**Product**
Six-axis arc welding robot arm, delivered dressed with wire feeder, wire spool and torch. Our controller is separate.

**Customer**
Small fabrication shops that buy from our welding catalogue and weld frames and tanks in short runs. They bolt the robot down themselves and have no robot technician.

**Volume and cost**
- 800 a year
- Works cost up to €15,000 without controller, including tooling written off over two years

**Performance**
- 6 kg at the tool flange, centre of gravity up to 60 mm ahead of it and 80 mm off its axis
- Reach 2,006 mm from base axis to wrist centre; also down to 650 mm at 500 mm above the floor
- Base swing at least ±150°
- Torch bends at least 110° either way from straight
- Main axes at least 170°/s, wrist axes 360°/s
- Repeatability ±0.1 mm

**Size and mass**
- Wrist no wider than 160 mm, to enter frames
- Base with its connectors within 450 × 650 mm
- Up to 350 kg dressed; liftable by shop crane

**Must fit**
- Four M16 floor bolts on a 350 mm square
- Tool flange ISO 9409-1-40-4-M6
- 350 A air-cooled torch: 38 mm grip, 20 mm cable, 52 mm plug
- 10 kg spool of 1.2 mm wire: 270 mm across, 103 mm wide, 50.5 mm bore
- Three-phase 200 V controller; motors total 5,000 W

**Environment and safety**
- Indoors, with spatter, fume and grinding dust
- ISO 10218-1: every axis holds when power fails; the base, shoulder and elbow stop mechanically if control is lost
- Welding current must not pass through the arm

**Service**
- Position reference survives power-off; its upkeep is done from outside, with the robot bolted down
- A crash at the base's end stop must not scrap a major part

# The design

## What a 2 m reach asks of the joints

The worst case is the arm stretched level. I estimate 60 kg for the lower arm at 0.35 m from the shoulder, 41 kg for the elbow with feeder at 0.85 m, 16 kg for the forearm at 1.45 m, and 9 kg for wrist and payload at 1.93 m. That is 96.4 kg m × 9.81 = 946, or about 950 N m at J2. The same masses put 250 N m on J3. With the turret they have about 150 kg m² about J1.

At the wrist the payload's lever is √(160² + 80²) = 179 mm, so J4 and J5 each see 6 × 9.81 × 0.179 = 10.5 N m. J6 sees 4.7 N m.

## An elbow that opens from 23° to 180°

The links are 185 mm out to J2, 760 mm to J3, then 150 mm up and 1,050 mm along to the wrist: 185 + 760 + √(1,050² + 150²) = 2,006 mm.

A parallel link would keep the J3 drive down at the shoulder. Between 650 mm and full reach, though, the elbow turns through 157°. Even set symmetrically, the link comes within 11.5° of dead centre at both ends, where its lever is a fifth of its crank. So the J3 drive sits on its own axis. Its 11.6 kg costs 11.6 × 9.81 × 0.76 = 86 N m at J2.

The lower arm stands to the robot's right, so the forearm folds past it. At 85° down, the wrist centre is 364 mm from J2.

## Drives for the three main axes

| Axis | Motor | Ratio | Rated / peak | Speed |
|---|---|---|---|---|
| J1 | 1.5 kW | 128.6 | 480 / 1,450 N m | 195°/s |
| J2 | 2 kW | 145 | 1,100 / 3,000 N m | 200°/s |
| J3 | 1 kW | 141 | 355 / 1,000 N m | 200°/s |

All three use bought cycloidal reducers whose own main bearings carry the joint. Their ratings are 980, 1,225 and 412 N m. J1's peak torque reaches full speed in about 0.35 s. J2 turns its motor at 33.3 × 145 = 4,830 rpm, so that motor is wound for 5,000 rpm. Holding 950 N m at 200°/s takes 3.3 kW before losses. The 2 kW motor can give that only briefly.

J1's reducer is hollow and its motor stands beside the axis, driving through 24 and 84 teeth. Six leads rise through a 52 mm bore, with about 1 m loose between clamps to take the twist. Leads outside the base would have to wrap round it through 340°.

## A wrist under 160 mm wide

A motor on the J5 axis would start behind its gear, 54 mm from the wrist centre, and add 92 mm. With 37 mm for the far half of the wrist body, that makes 183 mm. Both 150 W motors therefore lie across the fork, 280 and 220 mm behind the wrist centre, and drive by toothed belts under the side covers. The width is 140 mm. Slotted plates tension the belts.

J5 has an 80:1 strain-wave gear rated 24 N m. J6 goes through a mitre pair to a 50:1 gear rated 11 N m. J4 uses a 200 W motor, spur gears and a hollow 50:1 gear for 35 N m. The forearm and payload put about 145 N m on J4's crossed roller bearing, which is rated 580 N m.

Running the torch cable through the wrist would protect it. The bore would have to pass the 52 mm plug, while the whole J6 gear is only 62 mm across. The cable therefore runs outside, in a sprung hanger.

## Iron below the elbow, aluminium above

A kilogram at the elbow costs J2 7.5 N m; in the base it costs nothing. Base, turret and lower arm are cast iron. Elbow housing, forearm tube, fork and wrist body are cast A356.

The load hangs beside the lower arm and twists it. A 9 mm inner wall closes the section into a box, with the cable channel outside it.

At 800 a year, the cost limit favours sand casting. Die-casting tools for links this large would weigh on every arm, and weldments need cutting, welding and stress relief each time. Sand casting asks for draft, cores with prints and a few millimetres of stock on machined faces. The reducer seats in turret and elbow are bored.

±0.1 mm at full reach is 10 seconds of arc at J1, so no joint may slip within its screws' clearance holes. Pilots centre the joints, and diamond pins clock the three main carriers.

## Smaller pieces

- Flat covers are laser-cut steel; brackets are also folded. Neither needs a forming tool of its own.
- Shafts, cable tubes and tool flange are turned from C45.
- The four spur gears are hobbed from 42CrMo4 and hardened, then their bores or pilots are ground.
- The J3 motor cap is moulded ABS.
- J5 and J6 share one motor type and one pulley.

## Wire, current and torch

A feeder on the turret would have to push wire over two more moving joints to the torch. It sits over the elbow instead, leaving a 1,250 mm torch cable. The spool stays on the turret: its 10.65 kg at the elbow would cost J2 another 79 N m. There it also turns with J1, so its conduit flexes only with J2 and J3. A sprung felt washer brakes it.

A 10 mm phenolic disc and shouldered bushes insulate the torch bracket from the flange. Washers of 22 mm spread each screw's 4.8 kN over 323 mm², or 15 MPa on the bushes. The feeder has an insulated base.

## Stopping a runaway arm

J2 and J3 meet polyurethane buffers 2° past their ranges. At full speed the stretched arm brings about ½ × 104 × 3.49² = 630 J to J2's 20 mm buffer, or over 30 kN. Whether buffer and castings bear that must be worked out before release. J1 has one 22 mm post in the base and a lug under the turret, which together allow ±170°.

The drive's peak puts 1,450 / 0.164 = 8.8 kN on the post. At the post's top, 79 mm above its root fillet, that gives 670 MPa, below the yield of about 750 MPa for quenched and tempered 42CrMo4. At full speed the arm carries about 870 J. I estimate that the post absorbs 1,000 J as it bends. The 870 J leave out the motor's rotor, and a drive still at its peak would add about 1,450 × 0.27 = 390 J, too much for the post. It must take more, or an overtravel switch, not in the model yet, must cut the drive first. The post is a slip fit behind a set screw and lifts out through the turret's side opening, so a crash that it absorbs should cost one turned part.

## Assembly and service

The J1 reducer goes under the turret, which is lowered onto the base and bolted from below. The connector plate brings a finished, tested loom whose plugs pass up the tube one by one. J2 reducer, lower arm and J2 motor follow, then elbow, forearm, fork, wrist, belts and covers. The welding gear goes on last.

The encoder battery and its board ride on a hatch at the rear, held by four screws. A second plug takes the new battery before the old one comes off. Paired 4 mm holes at each joint take a pin gauge for zeroing.

The connector box behind the base drum is 164 mm high, 4 mm below the turning turret, where no finger gets in. A box of 150 mm would hold the connectors too, but its gap of 18 mm could crush a finger. The added height costs about 0.7 kg of iron, as the core rises with it and keeps the roof 10 mm thick.

## Check against the brief

- **Payload:** met on rated torque at every axis, using estimated masses and without the hanger's pull. J2 is tightest, at 950 of 1,100 N m. With that pull, J6 carries up to 9.4 of its 11 N m.
- **Reach:** met, 2,006 mm; near limit 185 + 364 = 549 mm at 505 mm height.
- **Base swing:** met, ±170°. The supply's welding cable and gas hose join at the turret, so they need a free loop outside for this swing, which has still to be drawn.
- **Torch bend:** to be tested. The bare wrist gives ±140°. With the torch on, J5 ends near 125°, and J6 turns fully only with the wrist near straight. The controller must keep the torch off the fork.
- **Speeds:** met; slowest main axis 195°/s, slowest wrist axis 420°/s. With the arm stretched and loaded, J2 can give its full speed only briefly.
- **Repeatability:** to be tested.
- **Wrist width:** met, 140 mm.
- **Base:** met, about 402 × 554 mm.
- **Mass:** met, about 300 kg estimated.
- **Lifting:** four eyes fitted; load per eye to be tested.
- **Floor bolts, flange, torch and spool:** met, with 18 mm holes on a 350 mm square, four M6 on a 40 mm circle, a 38 mm clamp and a 50 mm spindle.
- **Supply:** met, 200 V and 5,000 W of motors.
- **Holding and stops:** all six motors have brakes, and J1 to J3 have stops. J2's brake needs 950 / 145 = 6.6 N m, but no brake torque is specified yet. The post falls short against a live drive, as shown above. Conformity to ISO 10218-1 and the post's energy, on which the crash requirement rests, are to be tested.
- **Insulation:** provided; to be tested.
- **Spatter and dust:** covers and shaft seals fitted; to be tested. The outside torch cable stays exposed, and so do the J2 motor on the turret's left and the J4 motor in the elbow's open back. Both motors' protection class remains to be specified.
- **Position reference:** met by the backup battery and its rear hatch; 7.2 Ah at 0.3 mA last 24,000 h.
- **Cost:** not costed; parts, work and tooling must be priced against the €15,000. Sand casting, flat covers, shared wrist parts and catalogue reducers serve it.

Other trade-offs remain. Bending J5 turns J6 slightly, which the controller corrects. Past 90° of J4 the hanger may stretch 210 mm. A spring of 0.3 N/mm would then pull 0.3 × 210 = 63 N. The torch sits 150 mm off the flange's axis, so that would put 9.5 N m on J6, and with the payload's 4.7 N m it would pass the rated 11 N m. The hanger therefore has a softer spring of 0.15 N/mm: 0.15 × 210 = 31.5 N puts 4.7 N m on J6, or 9.4 N m with the payload. The cable sags further on it, so these poses are still to be tested. Thick spots in the turret's J2 motor wall, elbow housing and fork may hold shrinkage, so the first castings will be X-rayed there.

design.py (build123d, millimetres) builds the pieces and their assembly, and ends with product, the parts list, where each made piece names the folder of its shop programs. Part 1 of 5:

FILE: design.py
"""Six-axis arc welding robot, 6 kg payload, 2006 mm reach, with wire feeder, spool and torch.

Each link has a frame of its own: x forward, y to the robot's left, z up, the origin on its joint.
A way such as "-Y" is the side that a face looks to; a level is a coordinate along that axis, and
points on such a face are (y, z), (x, z) or (x, y).
"""

import contextlib
import functools
import math
from typing import NamedTuple

from build123d import *


# ---------------------------------------------------------------- axes
SHOULDER = (185, 505)  # J2 ahead of J1 and above the floor
ARM, ELBOW_RISE, FOREARM, FLANGE = 760, 150, 1050, 100
AXIS, ELBOW, ROLL, WRIST = (0, 0), (0, ARM), (0, ELBOW_RISE), (FOREARM, 0)
POSE = {"J1": -20.5, "J2": 1, "J3": 24, "J4": 0, "J5": 65, "J6": 42}  # J2, J3 and J5 count forward and down
RANGE = {"J1": (-170, 170), "J2": (-100, 155), "J3": (-180, 85), "J4": (-180, 180), "J5": (-140, 140), "J6": (-360, 360)}
OVERTRAVEL = 2  # from each end of the ranges of J1, J2 and J3 to its stop

# ---------------------------------------------------------------- shop sizes
DRAFT, STOCK, LEAD, PLAY, REAM_ROOM = 1.5, 3, 0.5, 0.04, 0.5
BREAK = 0.3  # on cut edges that a hand meets
DIAMOND_LAND, DIAMOND_WAIST = 0.15, 0.7  # the lands of a diamond pin and its width between the reliefs, in diameters
DIAMOND_PLAY, DIAMOND_TIGHT = 0.02, 0.02  # f7 across its lands, p6 on its shank
J1_TUBE_TIGHT, J4_TUBE_TIGHT = 0.095, 0.07  # the ground cable tubes in their bores
WIDE = 0.15  # more play on the milled spigots of the forearm, which centre no gear
G6, K5 = 0.02, 0.01  # a support bearing is tight on its journal and slides in its seat
FLOAT = 0.5  # between its outer ring and the floor of that seat
CORD, GLAND_WIDTH, GLAND_DEPTH = 1.5, 2, 1.15  # O-rings under flanges, squeezed 23%
PITCH = {3: 0.5, 4: 0.7, 5: 0.8, 6: 1, 8: 1.25, 10: 1.5, 12: 1.75}
TAP_DRILL = {3: 2.5, 4: 3.3, 5: 4.2, 6: 5, 8: 6.8, 10: 8.5, 12: 10.2}
CLEARANCE = {3: 3.4, 4: 4.5, 5: 5.5, 6: 6.6, 8: 9, 10: 11, 12: 13.5}
COUNTERBORE = {3: 6.2, 4: 8, 5: 10, 6: 11, 8: 14, 10: 18, 12: 22}
HEAD = {3: 5.5, 4: 7, 5: 8.5, 6: 10, 8: 13, 10: 16, 12: 18}
SOCKET = {3: 2.5, 4: 3, 5: 4, 6: 5, 8: 6, 10: 8, 12: 10}


class Bolts(NamedTuple):
    """A set of screws: the tapped face looks to way and lies at level; the heads bear grip above it."""

    size: int
    length: float
    way: str
    level: float
    grip: float
    points: list


class Servo(NamedTuple):
    """The usual frame sizes of a braked AC servo motor; body, brake and length count from the flange."""

    square: float
    corners: float
    pitch_circle: float
    pilot: float
    flange: float
    shaft: float
    reach: float
    body: float
    brake: float
    length: float


class Plug(NamedTuple):
    """A round cable plug, and the thread of its coupling nut."""

    d: float
    length: float
    thread: float
    pitch: float
    depth: float


def polar(radius, angle, at=AXIS):
    return (at[0] + radius * math.cos(math.radians(angle)), at[1] + radius * math.sin(math.radians(angle)))


def ring(diameter, count, at=AXIS, start=0):
    return [polar(diameter / 2, start + 360 * k / count, at) for k in range(count)]


def grid(us, vs):
    return [(u, v) for u in us for v in vs]


def rect(u0, u1, v0, v1, r=0):
    return [(u0, v0, r), (u1, v0, r), (u1, v1, r), (u0, v1, r)]


def shifted(corners, by):
    return [(c[0] + by[0], c[1] + by[1], *c[2:]) for c in corners]


def square(side, at=AXIS, r=0):
    return rect(at[0] - side / 2, at[0] + side / 2, at[1] - side / 2, at[1] + side / 2, r)


# ---------------------------------------------------------------- motors and gearing
J1_SERVO = Servo(130, 165, 145, 110, 12, 22, 48, 120, 138, 165)  # 1.5 kW
J2_SERVO = Servo(130, 165, 145, 110, 12, 22, 48, 160, 184, 220)  # 2 kW
J3_SERVO = Servo(100, 132, 115, 95, 10, 22, 48, 118, 132, 158)  # 1 kW
J4_SERVO = Servo(60, 80, 70, 50, 7, 14, 30, 88, 96, 114)  # 200 W
WRIST_SERVO = Servo(40, 54, 46, 30, 7, 8, 23, 70, 76, 92)  # 150 W
KEY = {22: (6, 2.5), 14: (5, 2), 8: (3, 1.2)}  # DIN 6885 by shaft: width, and height above the shaft
J1_MODULE, J1_TEETH, J1_PINION = 2, 84, 24
J4_MODULE, J4_TEETH, J4_PINION, J4_MOTOR_ANGLE = 1.5, 49, 31, 135
J1_MOTOR = (-J1_MODULE * (J1_TEETH + J1_PINION) / 2, 0)
J4_MOTOR = polar(J4_MODULE * (J4_TEETH + J4_PINION) / 2, J4_MOTOR_ANGLE, ROLL)
REDUCER = {"J1": 36.75, "J2": 145, "J3": 141, "J4": 50, "J5": 80, "J6": 50}
PULLEY_TEETH, PULLEY_D, PULLEY_WIDTH, BELT_Y, BELT_WIDTH, SHAFT_END = 18, 27.5, 10, 57, 6, 65  # HTD 5M
GROOVE_DEPTH, GROOVE_FLOOR, GROOVE_ROOT, GROOVE_FLARE, GROOVE_TIP = 2.2, 3, 1.5, 6, 0.5  # HTD 5M: 3.3 wide above the root radii, 4.4 over the tip radii
J5_SPAN, J6_SPAN = 280, 220  # between the pulleys
MITRE_TEETH, MITRE_SEAT = 24, 22  # module 1; from the apex to the back of the hub
# Each hub of J5 and J6 has a key, 3 x 3 as on the motors' 8 mm shafts, so that one pulley fits all. It bears 60 MPa at the motor's peak of 1.44 N m.
# One set screw stands on it, a second takes the play out of the bore
KEY_LENGTH, MITRE_KEY, PULLEY_KEY, WAVE_KEY = 8, 12.5, 55.5, 60  # the keys start so far from the wrist centre
PULLEY_SCREWS = [(Location(), Bolts(3, 5, "+X", 10.2, 0, [(0, 5)])), (Rot(0, 0, 4 * 360 / PULLEY_TEETH), Bolts(3, 5, "+X", 9, 0, [(0, 5)]))]
MITRE_SCREWS = [Bolts(3, 4, "+X", 9.2, 0, [(0, 17.5)]), Bolts(3, 4, "+Y", 8, 0, [(0, 17.5)])]
MITRE_HOLES = [screw._replace(level=8, length=3) for screw in MITRE_SCREWS]

# ---------------------------------------------------------------- buffers, zero marks and harness
BUFFER_D, BUFFER_HEIGHT, BUFFER_STUD = 40, 20, Bolts(8, 12, "+Z", 0, 0, [AXIS])
# Reamed holes on both sides of each joint; at the axis' zero they stand parallel and take a gauge with two pins.
MARK_D, MARK_DEPTH = 4, 4
MARKS = {
    "base": [("+X", 193, [(0, 150)])],
    "turret": [("+X", 215, [(0, 180)]), ("+X", 323, grid([-92], (SHOULDER[1] - 8, SHOULDER[1] + 8)))],
    "lower arm": [("+X", 135, grid([-112], (-8, 8))), ("-X", -97, [(-112, ARM)])],
    "elbow housing": [("-X", -103, [(-86, 0)])],
    "roll cap": [("+Y", 110, [(270, ELBOW_RISE)])],
    "collar": [("+Y", 85, [(316, 0)])],
    "fork": [("+Z", 50, [(FOREARM, -46)])],
    "wrist body": [("+Z", 43, [(0, -24)])],
    "nose cap": [("-Y", -37, [(80, 0)])],
    "tool flange": [("-Y", -32, [(93, 0)])],
}
CONDUIT_D = 28  # so that it bends on three diameters
SOCKET_D, SOCKET_MOUTH, SOCKET_TAIL = 46, 18, 24
SOCKET_BOLTS = Bolts(4, 12, "+Z", 0, 4, ring(70, 4, AXIS, 45))
# The J1 loom is built and tested on the connector plate. Its far ends are plugs that pass the 52 tube and the 34 deck hole one by one
TRUNK_PLUG, MOTOR_PLUG = Plug(42, 36, 36, 1.5, 9), Plug(27, 40, 23, 1, 8)
SHELF_WALL = 16
GRIP_HEIGHT, GRIP_HOLES, POWER_ROW, SIGNAL_ROW = 47, (-28, 28), 37, 24  # a harness clamp and the two rows of leads in it, from its foot
CLIP_HOLE = Bolts(5, 6, "+Z", 0, 0, [AXIS])  # for a clip of the user's lines

# ---------------------------------------------------------------- base
FOOT, FOOT_TOP, FOOT_HOLES, DRUM_D, DRUM_TOP, BASE_REAR = 400, 30, 350, 390, 165, -320
DECK_UNDER, DECK_TOP, J1_TUBE, J1_TUBE_FOOT, J1_TUBE_TOP = 55, 79, 60, 58, 202
J1_LOOP, J1_LOOP_BEND = [(-86, 0), (-86, 118), (118, 118), (118, -112), (0, -112)], 44  # the harness's free turn under the deck
STOP_RADIUS, STOP_D, STOP_FOOT_D, STOP_FLOOR, STOP_TOP, STRIKER_UNDER = 164, 22, 34, 21, 163, 150
STOP_AT = (0, -STOP_RADIUS)  # under the turret's shelf while J1 stands at zero
STOP_SCREW = Bolts(8, 12, "-Y", -STOP_RADIUS - (STOP_FOOT_D - PLAY) / 2 - 12, 0, [(0, 50)])
STOP_PULLER = Bolts(6, 8, "+Z", STOP_TOP, 0, [AXIS])  # a screw in it lifts the post out
STRIKER_HALF = STOP_RADIUS * math.sin(math.radians(RANGE["J1"][1] + OVERTRAVEL)) - STOP_D / 2
J1_CARRIER_D, J1_CASE_D, J1_FACE_SEAL = 170, 199, 105
POWER_INLET, SIGNAL_INLET = (-28, 34), (72, 34)
# The battery and its board ride on a hatch in the connector plate, and come out with it on a loop of lead
HATCH_AT = (-15, 103)
HATCH, HATCH_WINDOW = shifted(rect(-84, 84, -41, 41, 6), HATCH_AT), shifted(rect(-77, 77, -27, 27, 4), HATCH_AT)
HATCH_BOLTS = Bolts(4, 8, "-X", BASE_REAR - 4, 4, shifted(grid((-60, 60), (-34, 34)), HATCH_AT))
BOARD_AT, BATTERY_AT = shifted([(43, 0), (-33, 0)], HATCH_AT)
BATTERY_PLUG, BOARD_PLUGS = 5, 22  # the two battery plugs lie so far above and below the board's middle, and all plugs so far to its sides
J1_CARRIER_BOLTS = Bolts(12, 35, "-Z", 75, 18, ring(140, 9))
J1_DOWEL = Bolts(8, 20, "-Z", 75, 10, [polar(70, 20)])
BASE_GRIP_BOLTS = Bolts(5, 50, "-Z", DECK_UNDER + 2, GRIP_HEIGHT - 6, grid([-154], GRIP_HOLES))
J1_DRAIN, DRAIN_OUTLET = Bolts(8, 8, "-Z", DECK_UNDER + 2, 0, [(0, 45)]), Bolts(12, 16, "-X", BASE_REAR - 4, 0, [(86, 78)])
BASE_COVER_BOLTS = Bolts(4, 10, "-Z", 9, 2, ring(374, 4, AXIS, 45))
EARTH_BOLT = Bolts(6, 10, "-X", -203, 1, [(-60, 100)])
PLATE_BOLTS = Bolts(5, 12, "-X", BASE_REAR, 4, grid((-106, 106), (24, 78, 132)))
INLET_BOLTS = Bolts(4, 8, "-X", BASE_REAR - 4, 4, ring(62, 4, SIGNAL_INLET, 45))
POWER_HOLES, POWER_CUTOUT = grid((-65, 65), (-16, 16)), rect(-56, 56, -17.5, 17.5, 3)  # bulkhead housing of size 24 B
POWER_BOLTS = INLET_BOLTS._replace(points=shifted(POWER_HOLES, POWER_INLET))
BOARD_HOLES = grid((-25, 25), (-15, 15))
STANDOFFS = Bolts(3, 4, "+X", HATCH_BOLTS.level, 0, [(BOARD_AT[0] + u, BOARD_AT[1] + v) for u, v in BOARD_HOLES])
BOARD_BOLTS = STANDOFFS._replace(length=6, level=STANDOFFS.level + 10, grip=1.6)
BATTERY_BOLTS = Bolts(3, 6, "+X", HATCH_BOLTS.level, 2, [(BATTERY_AT[0] + u, BATTERY_AT[1]) for u in (-36, 36)])

# ---------------------------------------------------------------- turret
SKIRT_D, SKIRT_UNDER, SKIRT_TOP, TURRET_TOP, SHELF_TOP, SHELF_SIDE = 430, 168, 194, 375, 290, -234
HUB_D, HUB_RIGHT, HUB_LEFT, TURRET_WALL = 274, -100, 20, 8
# z, rear, front, left side, radius of the front left corner
TURRET_ROWS = [(SKIRT_UNDER, -240, 195, 205, 198), (240, -238, 214, 203, 212), (300, -236, 238, 201, 232), (375, -234, 272, 199, 255), (440, -232, 302, 197, 258), (500, -230, 318, 195, 258)]
J2_CARRIER_D, J2_CASE_D = 160, 186
DECK_GROMMET = (78, 140)
SHELF_SOCKET = Pos(100, -198, 298) * Rot(30, 0, 0)  # leans out, so that the conduit bows clear of the arm's side walls
J1_CASE_BOLTS = Bolts(10, 45, "-Z", 131, 30, [p for p in ring(233, 12) if p[0] > -110])
J1_GEAR_BOLTS = Bolts(6, 20, "+Z", 153, 11, ring(82, 6))
J1_MOTOR_BOLTS = Bolts(8, 25, "+Z", 197, J1_SERVO.flange, ring(J1_SERVO.pitch_circle, 4, J1_MOTOR, 45))
J1_PLUGS = Bolts(8, 8, "+Z", 194, 0, [(-24, 60)])
BRACKET_BOLTS = Bolts(5, 12, "+Z", J1_PLUGS.level, 4, grid([-24], (-52, -66)))
TURRET_GRIP_BOLTS = Bolts(5, 45, "+Y", -31, BASE_GRIP_BOLTS.grip, grid(GRIP_HOLES, [224]))
LID = [(-226, -94, 22), (26, -94, 10), (26, 150, 40), (-226, 150, 120)]
LID_OPENING = [(-200, -85, 26), (8, -85, 16), (8, 116, 40), (-200, 116, 100)]
LID_BOLTS = Bolts(5, 10, "+Z", TURRET_TOP + 2, 2, [(-212, -76), (-208, 60), (-100, 136), (8, 126), (17, 20), (17, -82)])
SHELF_COVER, SHELF_WINDOW = rect(-130, 140, 184, 272, 10), rect(-110, 120, 196, 262, 12)
SHELF_BOLTS = Bolts(5, 10, "-Y", SHELF_SIDE, 2, grid((-120, 130), (200, 256)))
STOP_SLOT = shifted(rect(-50, 50, -21, 21, 11), STOP_AT)  # the stop post comes out through the shelf's floor
# For lifting, J2 stands at -80 and J3 at 80: the centre of mass then lies between the three upright eyes, and none bears over 150 kg.
# The slings are 2 m long; the right one is 2.1 m and lies against the arm's outer wall in a sleeve.
DECK_EYES = Bolts(12, 20.5, "+Z", TURRET_TOP + 2, 0, [(-30, 172), (-212, 130)])
SHELF_EYE = DECK_EYES._replace(level=SHELF_TOP + 2, points=[(32, -206)])
SIDE_EYE = DECK_EYES._replace(way="+Y", level=204, points=[(-40, 334)])
J2_CASE_BOLTS = Bolts(10, 40, "-Y", -59, 25, ring(204, 16, SHOULDER))
J2_MOTOR_BOLTS = Bolts(8, 25, "+Y", 12, J2_SERVO.flange, ring(J2_SERVO.pitch_circle, 4, SHOULDER, 45))
J2_PLUGS = Bolts(8, 8, "+Y", HUB_LEFT - 1, 0, [polar(112, a, SHOULDER) for a in (0, 90, 180)])
STRIKE_FACE, STRIKE = 82, (-175, 253)  # the pads on both flanks of the lower arm
# The arm's frame at each stop of J2, and the buffer's seat in that frame
J2_BACK, J2_AHEAD = (Pos(SHOULDER[0], 0, SHOULDER[1]) * Rot(0, end + math.copysign(OVERTRAVEL, end), 0) for end in RANGE["J2"])
BACK_BUFFER = BUFFER_STUD._replace(way="+X", level=-STRIKE_FACE - BUFFER_HEIGHT, points=[STRIKE])
AHEAD_BUFFER = BACK_BUFFER._replace(way="-X", level=-BACK_BUFFER.level)
TURRET_PAD = Bolts(8, 12, "+X", 240, 0, [(-43, 277), (0, 277)])
TURRET_CLIP, RIB_HOLE = Pos(15, -52, 358) * Rot(0, 0, 43) * Pos(252, 0, 0) * Rot(0, 90, 0), Bolts(4, 6, "+Y", 10, 0, [(52, 555)])

# ---------------------------------------------------------------- lower arm
ARM_PARTING, ARM_FLOOR, ARM_OUTER, ARM_FOOT_D, ARM_HEAD_D = -138, -133, -228, 270, 194
# z, half width, half width at the cover, half width of the flat strip on the inner face, y of that face's edges
ARM_ROWS = [(30, 126, 98, 80, -117), (100, 102, 88, 52, -119), (165, 86, 80, 24, -122), (240, 78, 75, 17, -124), (340, 75, 72.5, 17, -124), (450, 75, 72.5, 17, -124),
            (560, 77, 74, 18, -123), (650, 84, 77, 48, -117), (740, 91, 79, 60, -116)]
ARM_SIDE = [(86, 40), (70, 160, 300), (64, 300, 900), (64, 520, 900), (71, 730)]  # the inner face of a side wall
ARM_INSIDE = ARM_SIDE + [(-c[0], *c[1:]) for c in ARM_SIDE[::-1]]
ARM_RECESSES = [(AXIS, 198), (ELBOW, 162)]
ARM_DECK, ARM_WALL, ARM_WINDOWS, WINDOW_D = -177, 9, grid([0], (160, 380, 610)), 44  # the wall that closes the box, and its core holes
SADDLES, CONDUIT_Y = (290, 470), -200
J3_CARRIER_D, J3_CASE_D = 118, 136
J2_CARRIER_BOLTS = Bolts(12, 40, "-Y", -109, 22, ring(120, 12))
J2_DOWEL = Bolts(8, 20, "-Y", -109, 10, [polar(40, 15)])
J3_CARRIER_BOLTS = Bolts(10, 40, "-Y", -106, 25, ring(90, 9, ELBOW, 90))
J3_DOWEL = Bolts(8, 20, "-Y", -106, 10, [polar(45, -90, ELBOW)])
ARM_COVER = rect(-70, 70, 236, 574, 10)
ARM_COVER_BOLTS = Bolts(5, 10, "-Y", ARM_OUTER, 2, grid((-62, 62), (252, 380, 508)))
SADDLE_BOLTS = Bolts(5, 12, "-Y", ARM_DECK - 3, 4, grid((-26, 26), SADDLES))
ARM_PADS = Bolts(8, 10, "+Y", -112, 0, grid((-17, 17), (208, 556)))
ARM_CLIP_HOLES = Bolts(4, 6, "+Y", ARM_PADS.level, 0, grid((-11, 11), (174, 194, 574, 594)) + [(35, 636)])
ARM_EDGE_HOLES = [Bolts(6, 6, "+Y", -121, 0, [(67, 533), (-67, 474)]), Bolts(4, 4, "+X", 75, 0, [(-141, 431)])]
J3_BUFFERS = [BUFFER_STUD._replace(way="+X", level=78, points=[(-168, 542)]), BUFFER_STUD._replace(way="-X", level=-96, points=[(-168, 505)])]  # the harness box meets them

# ---------------------------------------------------------------- elbow housing
DRUM = [(105, -105, 104), (105, 100, 60), (-105, 90, 16), (-105, -105, 104)]
DRUM_RIGHT, DRUM_LEFT, BARREL_D, BARREL_FRONT, BOX_SIDE, WEB_IN, WEB_OUT = -98, 60, 220, 262, -230, -97, -108
# x, half width, underside, top
BARREL_ROWS = [(-20, 52, -40, 170), (40, 80, -40, 225), (100, 98, -18, 250), (160, 107, 18, 259), (215, 109, 37, 260), (265, 109.5, 40, 260)]
HARNESS_BOX, BOX_STEP = rect(122, 236, 100, 285, 16), -152
BOX_END = [(191, 100, 16), *HARNESS_BOX[1:], (122, 169, 16)]  # beyond the step, the corner toward J3 is cut off
BOX_SOCKET = Pos(162, -196, 140) * Rot(0, -135, 0)  # on that corner it points at J3, so the conduit folds alike both ways
SENSOR_SOCKET, SENSOR_PLUG = Bolts(12, 10, "+X", 231, 0, [(-138, 244)]), 30
ELBOW_WALL, ROLL_PILOT, J4_FLOOR = 10, 190, 202
CAP_RIM, CAP_END, CAP_WALL = 38, 161, 3
CAP_FLUTES, FLUTE_D, FLUTE_FLOOR, FLUTE_RIM = grid((-58, 58), [-64]), 24, 110, 5
J3_CASE_BOLTS = Bolts(6, 35, "-Y", -64, 22, ring(148, 16))
J3_MOTOR_BOLTS = Bolts(8, 25, "+Y", 0, J3_SERVO.flange, ring(J3_SERVO.pitch_circle, 4, AXIS, 45))
J3_PLUGS = Bolts(8, 8, "+Y", 0, 0, [(-58, 0), (0, -60)])
CAP_BOLTS = Bolts(4, 10, "+Y", CAP_END + 6, 3, [(-38, 0), (38, 0), (0, 38)])
CAP_SPACERS = CAP_BOLTS._replace(length=6, level=J3_SERVO.brake, grip=0)
BOX_BOLTS = Bolts(5, 12, "-Y", BOX_SIDE, 2, [(137, 186), (219, 117), (219, 269), (139, 269)])
J4_PLUGS = [Bolts(8, 8, "-Y", -108, 0, [(246, ELBOW_RISE)]), Bolts(8, 8, "-Z", 41, 0, [(246, 0)])]  # inlet and drain
J4_MOTOR_BOLTS = Bolts(5, 14, "-X", 188, J4_SERVO.flange, ring(J4_SERVO.pitch_circle, 4, J4_MOTOR, 45))
ROLL_CAP_BOLTS = Bolts(6, 20, "+X", BARREL_FRONT, 9, ring(204, 8, ROLL, 22.5))
J4_CASE_D, J4_OUTPUT_D, J4_CASE_SEAL, HUB_PILOT, HUB_PILOT_FLOOR = 142, 110, 116, 40, 267
J4_CASE_BOLTS = Bolts(5, 45, "-X", 259, 32, ring(130, 12, ROLL))
J4_GEAR_BOLTS = Bolts(3, 16, "-X", 217, 10, ring(39, 4))
HOLDER_BOLTS = Bolts(6, 25, "+Z", 286, 13, [(228, -18), (228, 26)])
ELBOW_PAD = Bolts(6, 8, "+Y", 112, 0, [(172, 128), (188, 128)])
INDEX_PAD = Bolts(4, 6, "+Y", ELBOW_PAD.level, 0, grid([250], (ELBOW_RISE - 6, ELBOW_RISE + 6)))
DRUM_CLIP = Pos(-104, 42, 36) * Rot(0, -90, 0)
J4_TUBE, J4_TUBE_BORE, J4_TUBE_START, J4_TUBE_END = 25, 20, 184, 300
# The wrist leads are clamped on the J4 axis at both ends of their free length. A bracket's frame has z along the axis, away from its seat
LEAD_D, LEAD_GRIP, LEAD_GRIP_WIDTH = 4, 17, 10
LEAD_FOOT_BOLTS = Bolts(3, 10, "+Z", 0, 3, grid((-8, 8), [-33]))
LEAD_GRIP_BOLTS = Bolts(3, 25, "+Y", -16, 21, grid((-9, 9), [LEAD_GRIP]))
REAR_GRIP_ANGLE = 60  # where the rear bracket's foot lies round the axis, clear of the J4 motor
REAR_FOOT_BOLTS = LEAD_FOOT_BOLTS._replace(way="-X", level=J4_MOTOR_BOLTS.level, points=[polar(u, REAR_GRIP_ANGLE + 90, polar(-v, REAR_GRIP_ANGLE, ROLL)) for u, v in LEAD_FOOT_BOLTS.points])

# ---------------------------------------------------------------- forearm
COLLAR_D, COLLAR_PILOT, TUBE_START, TUBE_END, FORK_SPIGOT = 170, 164, 366, 610, 104
TUBE_ROWS = [(120, 450, 900), (130, 544, 500), (140, 594)]  # diameter, x, blend
FORK_SIDE, FORK_GAP, FORK_NOSE, FORK_REAR, LEDGE, COVER_TOP = 54, 38, 48, 700, 42, 70
SCOOP_ROWS = [(-64, 868, 41, 38), (-12, 968, 36, 18), (12, 968, 36, 18), (64, 868, 41, 38)]  # z, rear end, half width, corner
SCOOP_RIB, SCOOP_RIB_WIDTH = [(900, 34), (940, 34, 3), (967, 14, 3)], 14
ROLL_HUB_BOLTS = Bolts(6, 40, "+X", 272, 29, ring(62, 8))
ROLL_HUB_DOWEL = Bolts(6, 12, "+X", ROLL_HUB_BOLTS.level, 6, [polar(31, 22.5)])
COLLAR_BOLTS = Bolts(6, 50, "+X", 308, 36, ring(152, 6, AXIS, 10))  # outside the tube, so that a straight driver reaches them
COLLAR_DOWEL = Bolts(6, 12, "+X", COLLAR_BOLTS.level, 6, [polar(72, 40)])
TUBE_DOWEL = Bolts(6, 12, "-X", TUBE_START, 6, [polar(50, 22.5)])
TUBE_BOLTS = Bolts(6, 25, "-X", TUBE_START, 14, ring(100, 8))
FORK_BOLTS = Bolts(6, 25, "+X", TUBE_END, 14, ring(128, 8, AXIS, 22.5))  # outside the fork's sides, likewise
FORK_DOWEL = Bolts(6, 12, "+X", TUBE_END, 6, [(0, -62)])
FRONT_FOOT_BOLTS = LEAD_FOOT_BOLTS._replace(way="+X", level=TUBE_END - 5, points=[(u, -v) for u, v in LEAD_FOOT_BOLTS.points])
COVER_POINTS = grid((724, 828, 971, 1015), (-42, 42))
COVER_BOLTS = [Bolts(4, 12, way, side * FORK_SIDE, 4, COVER_POINTS) for way, side in (("+Y", 1), ("-Y", -1))]
MOTOR_PLATE_SLOTS = grid((-14, 14), (-30, 30))
MOTOR_PLATE_BOLTS = [Bolts(4, 10, way, side * LEDGE, 3, [(FOREARM - span + u, v) for u, v in MOTOR_PLATE_SLOTS]) for way, side, span in (("-Y", -1, J5_SPAN), ("+Y", 1, J6_SPAN))]
WRIST_MOTOR_BOLTS = Bolts(4, 8, "+Z", 0, 3, ring(WRIST_SERVO.pitch_circle, 4, AXIS, 45))
# The size 20 unit is 70 across and 34 long with its input cover; levels count from the wrist centre
J5_CASE_D, J5_NOSE_D, J5_FLANGE_D, J5_WAVE_D, J5_SPLINE_D, J5_FACE_SEAL = 70, 58, 86, 48, 51, 37
J5_FACE, J5_NOSE, J5_SHOULDER, J5_BEARINGS = -20, -24, -27, (28, 49)
J5_CASE_BOLTS = Bolts(3, 12, "-Y", -44.5, 6, ring(78, 12, WRIST, 15))
TRUNNION_BOLTS = Bolts(4, 10, "+Y", 45, 4, ring(55, 4, WRIST, 45))
TRUNNION_JACKS = Bolts(4, 10, "+Y", FORK_SIDE, 0, ring(55, 2, WRIST, 90))  # screws in these push the trunnion out

# ---------------------------------------------------------------- wrist
WRIST_D, WRIST_HALF, WRIST_FRONT, NOSE_END, NOSE_R, WAVE_OUTPUT = 86, 37, 66, 85, 16, 44
# The size 17 unit is 62 across and 26.5 long; levels count from the wrist centre
J6_CASE_D, J6_NOSE_D, J6_WAVE_D, J6_BACK, J6_SHOULDER, J6_FACE, J6_WAVE = 62, 49.5, 40, 61.5, 80, 88, (58, 71)
CARTRIDGE_D, CARTRIDGE_FLANGE_D, CARTRIDGE_SEAT, CHAMBER_FLOOR = 30, 46, 54, -14
WAVE_SCREW, WAVE_WASHER = Bolts(3, 8, "+Z", J6_WAVE[1] - 0.3, 1.8, [AXIS]), (3.2, 12, 1.5)  # they clamp the wave generator on the twist shaft's collar
# Each 688 bearing has one tight ring: the outer bearing is pressed on its shaft, the one behind the gear into its housing
JOURNAL, SLIP_JOURNAL, SMALL_SEAT, SLIP_SEAT = 8.006, 7.99, 15.995, 16.01  # k5, g5, K6, G6
CROSS_BEARING, TWIST_BEARING = 49, 52  # the outer bearings, from the wrist centre
CROSS_SEAL, CROSS_SEAL_AT = (8, 14, 4), 44  # keeps the mitre gears' grease from the belt
J5_OUTPUT_BOLTS = Bolts(4, 12, "+Y", J5_FACE, 5, ring(29, 8)[1:])
J5_DOWEL = Bolts(4, 8, "+Y", J5_FACE, 4, ring(29, 8)[:1])  # under the mitre gear, where a head has no room
MITRE_PLUGS = [Bolts(6, 6, way, side * 42, 0, [(0, -6)]) for way, side in (("+Z", 1), ("-Z", -1))]  # inlet and drain
WRIST_CLIP_HOLE = Bolts(4, 6, "+Z", WRIST_HALF + 1, 0, [(43, 0)])
J6_CASE_BOLTS = Bolts(3, 25, "+X", J6_BACK, J6_SHOULDER - J6_BACK, ring(56, 8, AXIS, 22.5))
NOSE_BOLTS = Bolts(3, 20, "+X", WRIST_FRONT, 14, ring(81, 4, AXIS, 45))
FLANGE_BOLTS = Bolts(3, 16, "+X", J6_FACE, 8, ring(35, 8, AXIS, 22.5))
FLANGE_DOWEL = Bolts(4, 8, "+X", FLANGE_BOLTS.level, 4, [(0, -17.5)])
TOOL_BOLTS = Bolts(6, 30, "+X", FLANGE, 23, ring(40, 4, AXIS, 45))  # ISO 9409-1-40-4-M6
TOOL_DOWEL = Bolts(6, 12, "+X", FLANGE, 6, [(0, 20)])

# ---------------------------------------------------------------- welding gear
TORCH, TORCH_GRIP, BRACKET_FACE, CLAMP_FROM, CLAMP_TO = (0, 150), 38, 96, 125, 167
NECK_START, NECK_BEND, NECK_R, NECK_ANGLE = 270, 370, 100, 22
# The tool screws are tightened to 5 N m, or 4.8 kN each, which thick steel washers spread to 15 MPa on the insulating bushes
BRACKET_BACK, BRACKET_FRONT, BUSH_COLLAR, TOOL_WASHER = 110, 116, (24, 3), (6.4, 22, 4)
TORCH_CLAMP_BOLTS = Bolts(6, 16, "-Z", BRACKET_FACE, 6, [(153, -13), (153, 13)])
# Dowels carry the flange's place through insulator, bracket and clamp to the torch
BRACKET_DOWELS = Bolts(4, 8, "+X", BRACKET_BACK, 4, grid((-24, 24), [0]))
CLAMP_DOWELS = Bolts(4, 8, "-Z", BRACKET_FACE, 4, grid([134], (-16, 16)))
CLAMP_DOWEL, CLAMP_DIAMOND = (CLAMP_DOWELS._replace(points=[at]) for at in CLAMP_DOWELS.points)
TORCH_DOWEL = Bolts(4, 8, "+X", CLAMP_TO, 4, [(0, TORCH[1] - 25)])
PINCH_BOLTS = Bolts(5, 25, "+Z", TORCH[1] - 2, 12.5, grid((135, 157), [26]))
TRAY_HEIGHT, TRAY_TILT, WIRE_LINE = 278, 11.5, (-26, 128)
FEEDER_GEAR, FEEDER_MOTOR = (18, 112), Pos(6, 40, 152) * Rot(0, -14, 0)
STAND_BOLTS = Bolts(6, 12, "-Y", WEB_IN, 6, [(22, 122), (62, 156), (100, 188)])
FEEDER_BOLTS = Bolts(8, 20, "-Z", 0, 10, grid((-70, 30), (-40, 35)))
GEAR_MOTOR_BOLTS = Bolts(6, 65, "-Y", 14, 54, [(4, 78), (32, 78)])
GEAR_COVER_BOLTS = Bolts(4, 12, "+Y", 77, 5, ring(102, 4, FEEDER_GEAR, 30))
VALVE_STUD, POWER_PIN = Bolts(8, 10, "+Y", 14, 0, [(103, 40)]), Bolts(12, 14, "+X", 160, 0, [WIRE_LINE])
GUIDE_BOLTS = Bolts(4, 8, "+Z", 0, 4, grid((-130, -115), (-28, 8)))
GUIDE_MIDDLE, GUIDE_KNEE, GUIDE_SLOPE = -10, 142, 30
GUIDE_LEG = Pos(-GUIDE_KNEE, GUIDE_MIDDLE, -6) * Rot(0, -GUIDE_SLOPE, 0) * Pos(0, 0, 10)  # the top of the cable guide's sloping leg
WELDING_CABLE_D, CURRENT_LUG, GUIDE_SADDLES = 18, (-23, 28), (-32, -70)
GUIDE_SADDLE_BOLTS = Bolts(4, 6, "+Z", 0, 1.5, grid(GUIDE_SADDLES, (-19, 19)))
ROD_D, ROD_FOOT = 10, (4, 296)
ROD_PATH = [(210, 296), (268, 296, 20), (635, 733, 20), (878, 733)]
ROD_SCREW = Bolts(6, 6, "+Z", ROD_FOOT[1] + ROD_D / 2 + 6, 0, [(238, ROD_FOOT[0])])
ROD_CROSS_SCREW = Bolts(5, 20, "+Z", 308, 0, [(220, ROD_FOOT[0])])  # through the rod, so that it can't turn
HANGER_X, HANGER_DROP, TORCH_CABLE_D = 862, 142, 20
SPOOL, SPOOL_D, SPOOL_BACK, SPOOL_WIDTH = (35, 568), 270, 263, 103  # EN ISO 544
SPOOL_BORE, SPINDLE_D, SPINDLE_END, SPINDLE_NOSE = 50.5, 50, 345, 18  # the standard's smallest bore
FELT = 3
SPOOL_CAP = SPOOL_BACK + SPOOL_WIDTH + FELT
# The spring presses the cap on the felt with 20 N, or 17 N on a spool 100 wide; a pin keeps the cap from turning
SPRING_WIRE, SPRING_D, SPRING_COILS, SPRING_FREE, SPRING_FITTED = 1.4, 22, 4, 38, 20
CAP_PIN = Bolts(6, 24, "+Y", SPINDLE_END, 12, [polar(18.5, 90, SPOOL)])
POST_X, POST_IN, POST_OUT, POST_WALL, POST_SPAN = 90, 204, 244, 3, (290, 526)
POST_SECTION = (50, POST_OUT - POST_IN, POST_WALL, 5)  # width, depth, wall, corner
POST_BOLTS = Bolts(8, 16, "+Y", POST_IN, POST_WALL, [(POST_X, 308), (POST_X, 350)])
SPOOL_PLATE_BOLTS = Bolts(5, 8, "-Y", POST_OUT, POST_WALL, grid((POST_X - 12, POST_X + 12), (466, 514)))
SPINDLE_BOLTS = Bolts(6, 20, "-Y", POST_OUT + 8, 8, ring(36, 3, SPOOL, 180))
SPOOL_KNOB = Bolts(10, 20, "+Y", SPOOL_CAP + 12, 0, [SPOOL])
TERMINAL = (-215, 625)
TERMINAL_BOLTS = Bolts(6, 20, "-Y", POST_OUT + 6, 6, [(TERMINAL[0] + 16, TERMINAL[1] + v) for v in (-14, 14)])
# The wire runs straight through the terminal into its conduit, from the middle of the coil. It enters within 6 degrees of the guide
# from a full or an empty spool, and within 15 from either flange
WIRE_D, COIL, WIRE_NIPPLE = 1.2, (170, 244, SPOOL_WIDTH - 12), -65
COIL_MIDDLE = SPOOL_BACK + 4 + COIL[2] / 2
WIRE_GUIDE = Pos(TERMINAL[0], COIL_MIDDLE, TERMINAL[1] + 8) * Rot(0, -9, 0)
HOOD_WINDOW = rect(COIL_MIDDLE - 35, COIL_MIDDLE + 35, 630, 678, 8)

# ================================================================ sketches and features
FEATURES = []  # the features of the pieces built so far, for the programs that cut them


def sign(way):
    return -1 if way[0] == "-" else 1


def back(way):
    return ("+" if way[0] == "-" else "-") + way[-1]


def point(way, level, at=AXIS):
    u, v = at[:2]
    return Vector({"X": (level, u, v), "Y": (u, level, v), "Z": (u, v, level)}[way[-1]])


def toward(way):
    return point(way, sign(way))


def on(way, level, at=AXIS):
    """The place on a face, with z pointing out of it."""
    return Plane(point(way, level, at), x_dir=point(way, 0, (1, 0)), z_dir=toward(way)).location


def blend(before, corner, after, r):
    """Start, middle and end of the arc that rounds a corner; a negative r is a chamfer."""
    a, b = (before - corner).normalized(), (after - corner).normalized()
    if r <= 0:
        return corner - a * r, None, corner - b * r
    half = math.radians(a.get_angle(b)) / 2
    return corner + a * (r / math.tan(half)), corner + (a + b).normalized() * (r / math.sin(half) - r), corner + b * (r / math.tan(half))


def segments(corners, closed=True):
    """Lines and arcs (start, middle or None, end) through corners (u, v) or (u, v, radius)."""
    spots, count, found = [Vector(c[0], c[1]) for c in corners], len(corners), []
    bends = [blend(spots[k - 1], spots[k], spots[(k + 1) % count], c[2] if len(c) > 2 else 0) for k, c in enumerate(corners)]
    for k, bend in enumerate(bends):
        found.append(bend)
        if closed or k < count - 1:
            found.append((bend[2], None, bends[(k + 1) % count][0]))
    return [[p if p is None else (p.X, p.Y) for p in s] for s in found if (s[0] - s[2]).length > 1e-6]


def wire(corners, spot, closed=True):
    return Wire([Edge.make_three_point_arc(spot(a), spot(m), spot(b)) if m else Edge.make_line(spot(a), spot(b)) for a, m, b in segments(corners, closed)])


def sketch(way, level, corners):
    return Face(wire(corners, lambda p: point(way, level, p)))


def block(axis, start, end, corners, mode=Mode.ADD):
    """An outline extruded from one level to another."""
    extrude(sketch(axis, start, corners), abs(end - start), dir=point(axis, end - start).normalized(), mode=mode)


def drafted(axis, parting, ends, corners, edge=0, mode=Mode.ADD):
    """An outline that narrows from the parting to each end, where its edge is rounded."""
    halves = []
    for end in ends:
        along, section = point(axis, end - parting), sketch(axis, parting, corners)
        if section.normal_at().dot(along) < 0:
            section = sketch(axis, parting, corners[::-1])
        half = Solid.extrude_taper(section, along, DRAFT)
        halves.append(half.fillet(edge, half.faces().sort_by(Axis((0, 0, 0), along))[-1].edges()) if edge else half)
    add(halves, mode=mode)


def spun(axis, at, profile):
    """A profile of (diameter, level) or (diameter, level, radius) corners, revolved."""
    half = [(c[0] / 2, *c[1:]) for c in profile]
    section = Face(wire(half, lambda p: point(axis, p[1], (at[0], at[1] - p[0]))))
    return Solid.revolve(section, 360, Axis(point(axis, 0, at), point(axis, 1)))


def turned(axis, at, profile, mode=Mode.ADD):
    FEATURES.append(dict(kind="turned", axis=axis[-1], at=at, profile=profile))
    add(spun(axis, at, profile), mode=mode)


def rod(axis, at, d, start, end):
    return spun(axis, at, [(0, start), (d, start), (d, end), (0, end)])


def prism(axis, start, end, corners):
    return Solid.extrude(sketch(axis, start, corners), point(axis, end - start))


@contextlib.contextmanager
def slanted(frame):
    """Features whose ways, levels and points count in a frame of their own."""
    first = len(FEATURES)
    with Locations(frame):
        yield
    for feature in FEATURES[first:]:
        feature["frame"] = frame


def bosses(axis, points, d, root, top):
    """Cast bosses, d across at the top."""
    foot = d + 2 * abs(top - root) * math.tan(math.radians(2))
    add([spun(axis, p, [(0, root), (foot, root), (d, top), (0, top)]) for p in points])


def cut(kind, tools, **sizes):
    FEATURES.append(dict(kind=kind, **sizes))
    add(tools, mode=Mode.SUBTRACT)


def milled(way, top, bottom, corners):
    """The outside of a piece that is milled from a block."""
    FEATURES.append(dict(kind="milled", way=way, top=top, floor=bottom, corners=corners))
    block(way, bottom, top, corners)


def face(way, level, corners):
    """Takes the stock off a cast face that stands free."""
    cut("face", Solid.extrude(sketch(way, level, corners), toward(way) * (STOCK + 2)), way=way, top=level + sign(way) * STOCK, floor=level, corners=corners)


def pocket(way, top, floor, corners):
    cut("pocket", Solid.extrude(sketch(way, floor, corners), point(way, top - floor)), way=way, top=top, floor=floor, corners=corners)


def seat(way, top, floor, d, at=AXIS, cored=0, fit=False):
    """A bore with a flat floor; one that fits has a lead-in."""
    mouth = [(d, top - sign(way) * LEAD), (d + 2 * LEAD, top)] if fit else [(d, top)]
    cut("seat", spun(way, at, [(0, floor), (d, floor), *mouth, (0, top)]), way=way, top=top, floor=floor, d=d, at=at, cored=cored, fit=fit)


def gland(way, level, d, at=AXIS, cored=0):
    """The step for an O-ring round a pilot of diameter d."""
    seat(way, level, level - sign(way) * GLAND_DEPTH, d + 2 * GLAND_WIDTH, at, cored)


def groove(way, level, d, at=AXIS):
    """A groove in a face, for an O-ring of bore d."""
    floor, outside = level - sign(way) * GLAND_DEPTH, d + 2 * GLAND_WIDTH
    cut("groove", spun(way, at, rect(d, outside, floor, level)), way=way, top=level, floor=floor, d=d, outside=outside, at=at)


def sealed_seat(way, top, floor, d, at=AXIS, cored=0):
    gland(way, top, d, at, cored)
    seat(way, top - sign(way) * GLAND_DEPTH, floor, d, at, cored, fit=True)


def spigot(way, top, floor, d, outside, at=AXIS):
    tool = spun(way, at, [(d, floor), (outside, floor), (outside, top), (d - 2 * LEAD, top), (d, top - sign(way) * LEAD)])
    cut("spigot", tool, way=way, top=top, floor=floor, d=d, at=at, outside=outside)


def drill(way, top, depth, d, points, kind="drill"):
    """Plain holes; kind "ream" for a fit, "spotface" for a flat floor."""
    floor = top - sign(way) * depth
    cut(kind, [rod(way, p, d, top, floor) for p in points], way=way, top=top, floor=floor, d=d, points=points)


def thread_depth(bolts):
    return math.ceil(bolts.length - bolts.grip + 2 * PITCH[bolts.size])


def tap(bolts, through=0, drilled=0):
    """Tapped holes: blind, through a wall of that thickness, or drilled on into a passage."""
    size, way, top, down = bolts.size, bolts.way, bolts.level, -sign(bolts.way)
    thread = top + down * (through or thread_depth(bolts))
    floor = top + down * (through or drilled or thread_depth(bolts) + math.ceil(2 * PITCH[size]))
    core = [] if through else [(TAP_DRILL[size], thread), (TAP_DRILL[size], floor)]
    tools = [spun(way, p, [(0, top), (size, top), (size, thread), *core, (0, floor)]) for p in bolts.points]
    cut("tap", tools, way=way, top=top, floor=floor, thread=thread, d=size, points=bolts.points, through=bool(through))


def head_level(bolts):
    return bolts.level + sign(bolts.way) * bolts.grip


def middle_of(bolts):
    return tuple(sum(along) / len(along) for along in zip(*bolts.points))


def clear(bolts, sink=0, behind=False):
    """Clearance holes, counterbored by sink; behind: drilled from the joint's side."""
    if sink:
        drill(bolts.way, head_level(bolts) + sign(bolts.way) * sink, sink, COUNTERBORE[bolts.size], bolts.points, "spotface")
    way, top = (back(bolts.way), bolts.level) if behind else (bolts.way, head_level(bolts))
    drill(way, top, bolts.grip, CLEARANCE[bolts.size], bolts.points)


def ream(way, top, depth, d, points):
    """Blind reamed holes, drilled a little deeper."""
    drill(way, top, depth, d, points, "ream")
    add([rod(way, p, d - 0.2, top, top - sign(way) * (depth + REAM_ROOM)) for p in points], mode=Mode.SUBTRACT)


def dowel_hole(pin, mate=False):
    ream(back(pin.way) if mate else pin.way, pin.level, pin.grip + 1, pin.size, pin.points)


def zero_marks(piece, depth=MARK_DEPTH):
    for way, level, points in MARKS[piece]:
        ream(way, level, depth, MARK_D, points)


def grease_ports(plugs, wall):
    """Tapped through a wall, for plugs that lie just under its face."""
    for port in plugs:
        tap(port._replace(level=port.level + 2 * sign(port.way), length=port.length + 2), drilled=wall + 4)


def keyed_bore(axis, at, d, start, end):
    width, height = KEY[d]
    FEATURES.append(dict(kind="keyway", axis=axis, at=at, start=start, end=end, width=width, to=d / 2 + height + 0.3))
    block(axis, start, end, rect(at[0], at[0] + d / 2 + height + 0.3, at[1] - width / 2, at[1] + width / 2), Mode.SUBTRACT)


def key_outline(start):
    width = KEY[8][0]
    return rect(-width / 2, width / 2, start, start + KEY_LENGTH, width / 2)


def keyseats(*starts):
    """Closed seats in an 8 mm shaft along z."""
    width, height = KEY[8]
    for start in starts:
        cut("keyseat", prism("X", 4 + height - width, 5, key_outline(start)), way="+X", top=4, floor=4 + height - width, corners=key_outline(start))

def teeth(axis, start, end, module, count, backlash=0.1):
    """Cuts the gaps of a 20 degree involute gear into its blank."""
    FEATURES.append(dict(kind="teeth", axis=axis, start=start, end=end, module=module, count=count, backlash=backlash))
    pitch = module * count / 2
    base, root, tip = pitch * math.cos(math.radians(20)), pitch - 1.25 * module, pitch + 1.05 * module
    involute = lambda r: math.degrees(math.tan(a := math.acos(min(base / r, 1))) - a)
    half_gap = lambda r: 90 / count + math.degrees(backlash / 2 / pitch) + involute(r) - involute(pitch)
    low, gaps = max(base, root), []
    for k in range(count):
        spot = lambda r, side: point(axis, start, polar(r, (k + 0.5) * 360 / count + side * half_gap(r)))
        edges = [Edge.make_three_point_arc(spot(root, -1), spot(root, 0), spot(root, 1)), Edge.make_three_point_arc(spot(tip, -1), spot(tip + 0.2, 0), spot(tip, 1))]
        for side in (-1, 1):
            edges.append(Edge.make_three_point_arc(spot(low, side), spot(pitch, side), spot(tip, side)))
            if low > root:
                edges.append(Edge.make_line(spot(root, side), spot(low, side)))
        gaps.append(Solid.extrude(Face(Wire(edges)), point(axis, end - start)))
    add(gaps, mode=Mode.SUBTRACT)


def k_factor(radius, thickness):
    return 0.38 if radius <= thickness else 0.43 if radius <= 3 * thickness else 0.5


def allowance(angle, radius, thickness):
    return math.radians(abs(angle)) * (radius + k_factor(radius, thickness) * thickness)


def sheet(plane, thickness, corners, bends=()):
    """A blank on a plane, folded along lines of constant v: (v where the bend starts, angle, inside radius)."""
    blank, place, start, legs, solids = Solid.extrude(sketch("Z", 0, corners), (0, 0, thickness)), plane.location, -2000, [], []
    strip = lambda a, b: blank.intersect(Solid.make_box(4000, b - a, thickness + 2, Plane((-2000, a, -1)))).solids()[0]
    for v, angle, radius in bends:
        end = v + allowance(angle, radius, thickness)
        zone, height = strip(v, end).bounding_box(), thickness + radius if angle > 0 else -radius
        bend = Solid.revolve(sketch("Y", v, rect(zone.min.X, zone.max.X, 0, thickness)), abs(angle), Axis((0, v, height), (angle, 0, 0)))
        solids += [strip(start, v).moved(place), bend.moved(place)]
        legs.append(place)
        place, start = place * Pos(0, v, height) * Rot(angle, 0, 0) * Pos(0, -end, -height), end
    FEATURES.append(dict(kind="sheet", plane=plane, thickness=thickness, corners=corners, bends=bends, legs=legs + [place]))
    add(solids + [strip(start, 2000).moved(place)])


def plate(axis, start, end, corners):
    """A flat laser-cut piece between two levels."""
    level = max(start, end) if axis == "Y" else min(start, end)
    sheet(Plane(on("-Y" if axis == "Y" else axis, level)), abs(end - start), corners)


# ================================================================ base
@functools.cache
def base_skin():
    with BuildPart() as skin:
        drafted("Z", -STOCK, [FOOT_TOP], square(FOOT + 2, r=22), 4)
        turned("Z", AXIS, [(0, 10), (DRUM_D + 3, 10), (DRUM_D - 5, DRUM_TOP, 3), (0, DRUM_TOP)])
        drafted("Z", -STOCK, [DRUM_TOP - 1], rect(BASE_REAR - 5, -120, -117, 117, 9), 3)  # the connector box; no finger gets in between it and the turret
        turned("Z", AXIS, [(0, 82), (192, 82), (204, DECK_TOP, 6), (363, DECK_TOP, 8), (369, DRUM_TOP + 1), (0, DRUM_TOP + 1)], Mode.SUBTRACT)
    return skin.part


@functools.cache
def base_room():
    """The cable way under the deck and the connector box, with the core's prints."""
    with BuildPart() as room:
        roof = DRUM_TOP - 11  # behind the lintel that the connector plate lies on
        block("Y", -100, 100, [(BASE_REAR - 8, 8), (-120, 8), (-120, roof), (BASE_REAR + 12, roof, 6), (BASE_REAR + 12, 140), (BASE_REAR - 8, 140)])
        turned("Z", AXIS, [(0, DECK_UNDER - 3), (DRUM_D, DECK_UNDER - 3, 8), (DRUM_D, DRUM_TOP), (0, DRUM_TOP)], Mode.SUBTRACT)  # the drum's wall runs on evenly through the box
        turned("Z", AXIS, [(0, -30), (362, -30), (364, -STOCK), (360, DECK_UNDER, 10), (47, DECK_UNDER), (44, 110), (0, 110)])
        add(rod("X", *EARTH_BOLT.points, 18, EARTH_BOLT.level - 2, -180), mode=Mode.SUBTRACT)
        drafted("Z", DECK_UNDER + 1, [STOP_FLOOR - 8], shifted(rect(-38, 38, -50, 28, 24), STOP_AT), 3, Mode.SUBTRACT)  # socket of the stop post
    return room.part


def make_base():
    with BuildPart() as base:
        add(base_skin())
        add(base_room(), mode=Mode.SUBTRACT)
        face("-Z", 0, rect(BASE_REAR - 8, 203, -203, 203))
        for relief in (rect(150, 215, -78, 78, 11), rect(-78, 78, 150, 215, 11), rect(-78, 78, -215, -150, 11)):
            pocket("-Z", 0, 5, relief)
        anchors = grid(*[(-FOOT_HOLES / 2, FOOT_HOLES / 2)] * 2)  # for M16 floor bolts
        drill("-Z", 0, FOOT_TOP, 18, anchors)
        drill("+Z", FOOT_TOP + 1, 2, 34, anchors, "spotface")
        seat("-Z", 0, BASE_COVER_BOLTS.level, 391, cored=240)
        tap(BASE_COVER_BOLTS)
        clear(J1_CARRIER_BOLTS, 3)
        seat("+Z", 83, 80, 204, cored=44)
        seat("+Z", 80, J1_CARRIER_BOLTS.level, J1_CARRIER_D, cored=44, fit=True)
        gland("+Z", J1_CARRIER_BOLTS.level, J1_FACE_SEAL, cored=44)
        seat("+Z", J1_CARRIER_BOLTS.level - GLAND_DEPTH, J1_TUBE_FOOT, J1_TUBE, cored=44, fit=True)
        seat("+Z", J1_TUBE_FOOT, DECK_UNDER - 1, 52.5, cored=44)
        dowel_hole(J1_DOWEL, mate=True)
        drill("+Z", DECK_TOP + 9, DECK_TOP + 9 - STOP_FLOOR, STOP_FOOT_D, [STOP_AT], "spotface")
        tap(STOP_SCREW._replace(level=STOP_SCREW.level - 3), through=16)
        pocket("-Z", DECK_UNDER - 1, BASE_GRIP_BOLTS.level, shifted(rect(-12, 12, -44, 44, 10.5), middle_of(BASE_GRIP_BOLTS)))
        tap(BASE_GRIP_BOLTS)
        drill("-Z", DECK_UNDER - 1, 3, 20, J1_DRAIN.points, "spotface")
        tap(J1_DRAIN, drilled=18)
        zero_marks("base")
        face("-X", BASE_REAR, rect(-120, 120, -1, DRUM_TOP + 1))
        tap(PLATE_BOLTS)
        drill("-X", EARTH_BOLT.level - 3, 3, 22, EARTH_BOLT.points, "spotface")
        tap(EARTH_BOLT)
    return base.part


def make_connector_plate():
    with BuildPart() as cover:
        plate("X", BASE_REAR, INLET_BOLTS.level, rect(-114, 114, 4, 147, 6))
        drill("-X", INLET_BOLTS.level, 4, 42, [SIGNAL_INLET])
        pocket("-X", INLET_BOLTS.level, BASE_REAR, shifted(POWER_CUTOUT, POWER_INLET))
        clear(PLATE_BOLTS)
        drill("-X", DRAIN_OUTLET.level, 4, DRAIN_OUTLET.size + 0.5, DRAIN_OUTLET.points)
        pocket("-X", INLET_BOLTS.level, BASE_REAR, HATCH_WINDOW)
        for bolts in (INLET_BOLTS, POWER_BOLTS, HATCH_BOLTS):
            tap(bolts, through=4)
    return cover.part


def make_battery_hatch():
    with BuildPart() as hatch:
        plate("X", HATCH_BOLTS.level, head_level(HATCH_BOLTS), HATCH)
        clear(HATCH_BOLTS)
        for bolts in (STANDOFFS, BATTERY_BOLTS):
            tap(bolts, through=HATCH_BOLTS.grip)
    return hatch.part


def make_backup_board():
    with BuildPart() as board:
        block("Z", 0, 1.6, rect(-30, 30, -20, 20))
        drill("+Z", 1.6, 1.6, 3.2, BOARD_HOLES)
    return board.part


def make_cable_tube():
    with BuildPart() as tube:
        turned("Z", AXIS, [(52, J1_TUBE_FOOT, -1), (J1_TUBE + J1_TUBE_TIGHT, J1_TUBE_FOOT, -1), (J1_TUBE + J1_TUBE_TIGHT, 76), (J1_TUBE, 77), (J1_TUBE, J1_TUBE_TOP, -1.5), (52, J1_TUBE_TOP, -1)])
    return tube.part


def make_stop_post():
    """The stop of J1. It bears the drive's peak, 9 kN, unharmed. In a crash the lug's lower edge bends it on a lever of 65, at 21 kN,
    which is under the reducer's limit and puts 150 MPa in the lug's fillet; it takes up 1000 J in 43 degrees, and the loaded arm has 860 J.
    It is a slip fit in its socket behind a set screw, and is renewed through the shelf's cover and floor."""
    with BuildPart() as post:
        foot, neck = STOP_FOOT_D - PLAY, DECK_TOP - 1
        turned("Z", AXIS, [(0, STOP_FLOOR), (foot, STOP_FLOOR, -1), (foot, neck, -LEAD), (STOP_D, neck, 5), (STOP_D, STOP_TOP, -1), (0, STOP_TOP)])
        tap(STOP_PULLER)
    return post.part


def make_centre_gear():
    with BuildPart() as gear:
        tip = J1_MODULE * (J1_TEETH + 2)
        turned("Z", AXIS, [(66, 153), (99, 153), (99, 151, -LEAD), (tip, 151), (tip, 171), (66, 171, -LEAD)])
        clear(J1_GEAR_BOLTS, 7)
        teeth("Z", 151, 171, J1_MODULE, J1_TEETH)
    return gear.part


def pinion(servo, module, count, hub, start, face_from, end, screw):
    """A motor pinion; z counts from the motor's flange. A set screw presses on the key."""
    with BuildPart() as gear:
        tip = module * (count + 2)
        turned("Z", AXIS, [(servo.shaft, start, -LEAD), (hub, start, -LEAD), (hub, face_from), (tip, face_from), (tip, end), (servo.shaft, end, -LEAD)])
        keyed_bore("Z", AXIS, servo.shaft, start, end)
        tap(screw._replace(level=hub / 2), through=(hub - servo.shaft) / 2)
        teeth("Z", face_from, end, module, count)
    return gear.part


def key_screw(servo, z):
    return Bolts(4, 5, "+X", servo.shaft / 2 + KEY[servo.shaft][1] + 5, 0, [(0, z)])


def make_j1_pinion():
    return pinion(J1_SERVO, J1_MODULE, J1_PINION, 38, 10, 24, 48, key_screw(J1_SERVO, 17))


# ================================================================ turret
def turret_section(row, wall=0):
    z, rear, front, left, radius = row
    right = HUB_RIGHT - 2 + (z - SKIRT_UNDER) * 0.025 + wall
    return sketch("Z", z, [(rear + wall, right, 36 - wall), (front - wall, right, 18 - wall), (front - wall, left - wall, radius - wall), (rear + wall, left - wall, 170 - wall)])


def turret_saddle(wall=0):
    """Cuts the tub down to its deck, which sweeps up to the shoulder hub."""
    top, left, rear = TURRET_TOP - wall, HUB_LEFT - 2 - wall, 58 + wall
    block("X", -300, 400, [(left, 600), (left, top, 85 + wall), (300, top), (300, 600)], Mode.SUBTRACT)
    block("Y", -200, 300, [(rear, 600), (rear, top, 24 + wall), (-300, top), (-300, 600)], Mode.SUBTRACT)
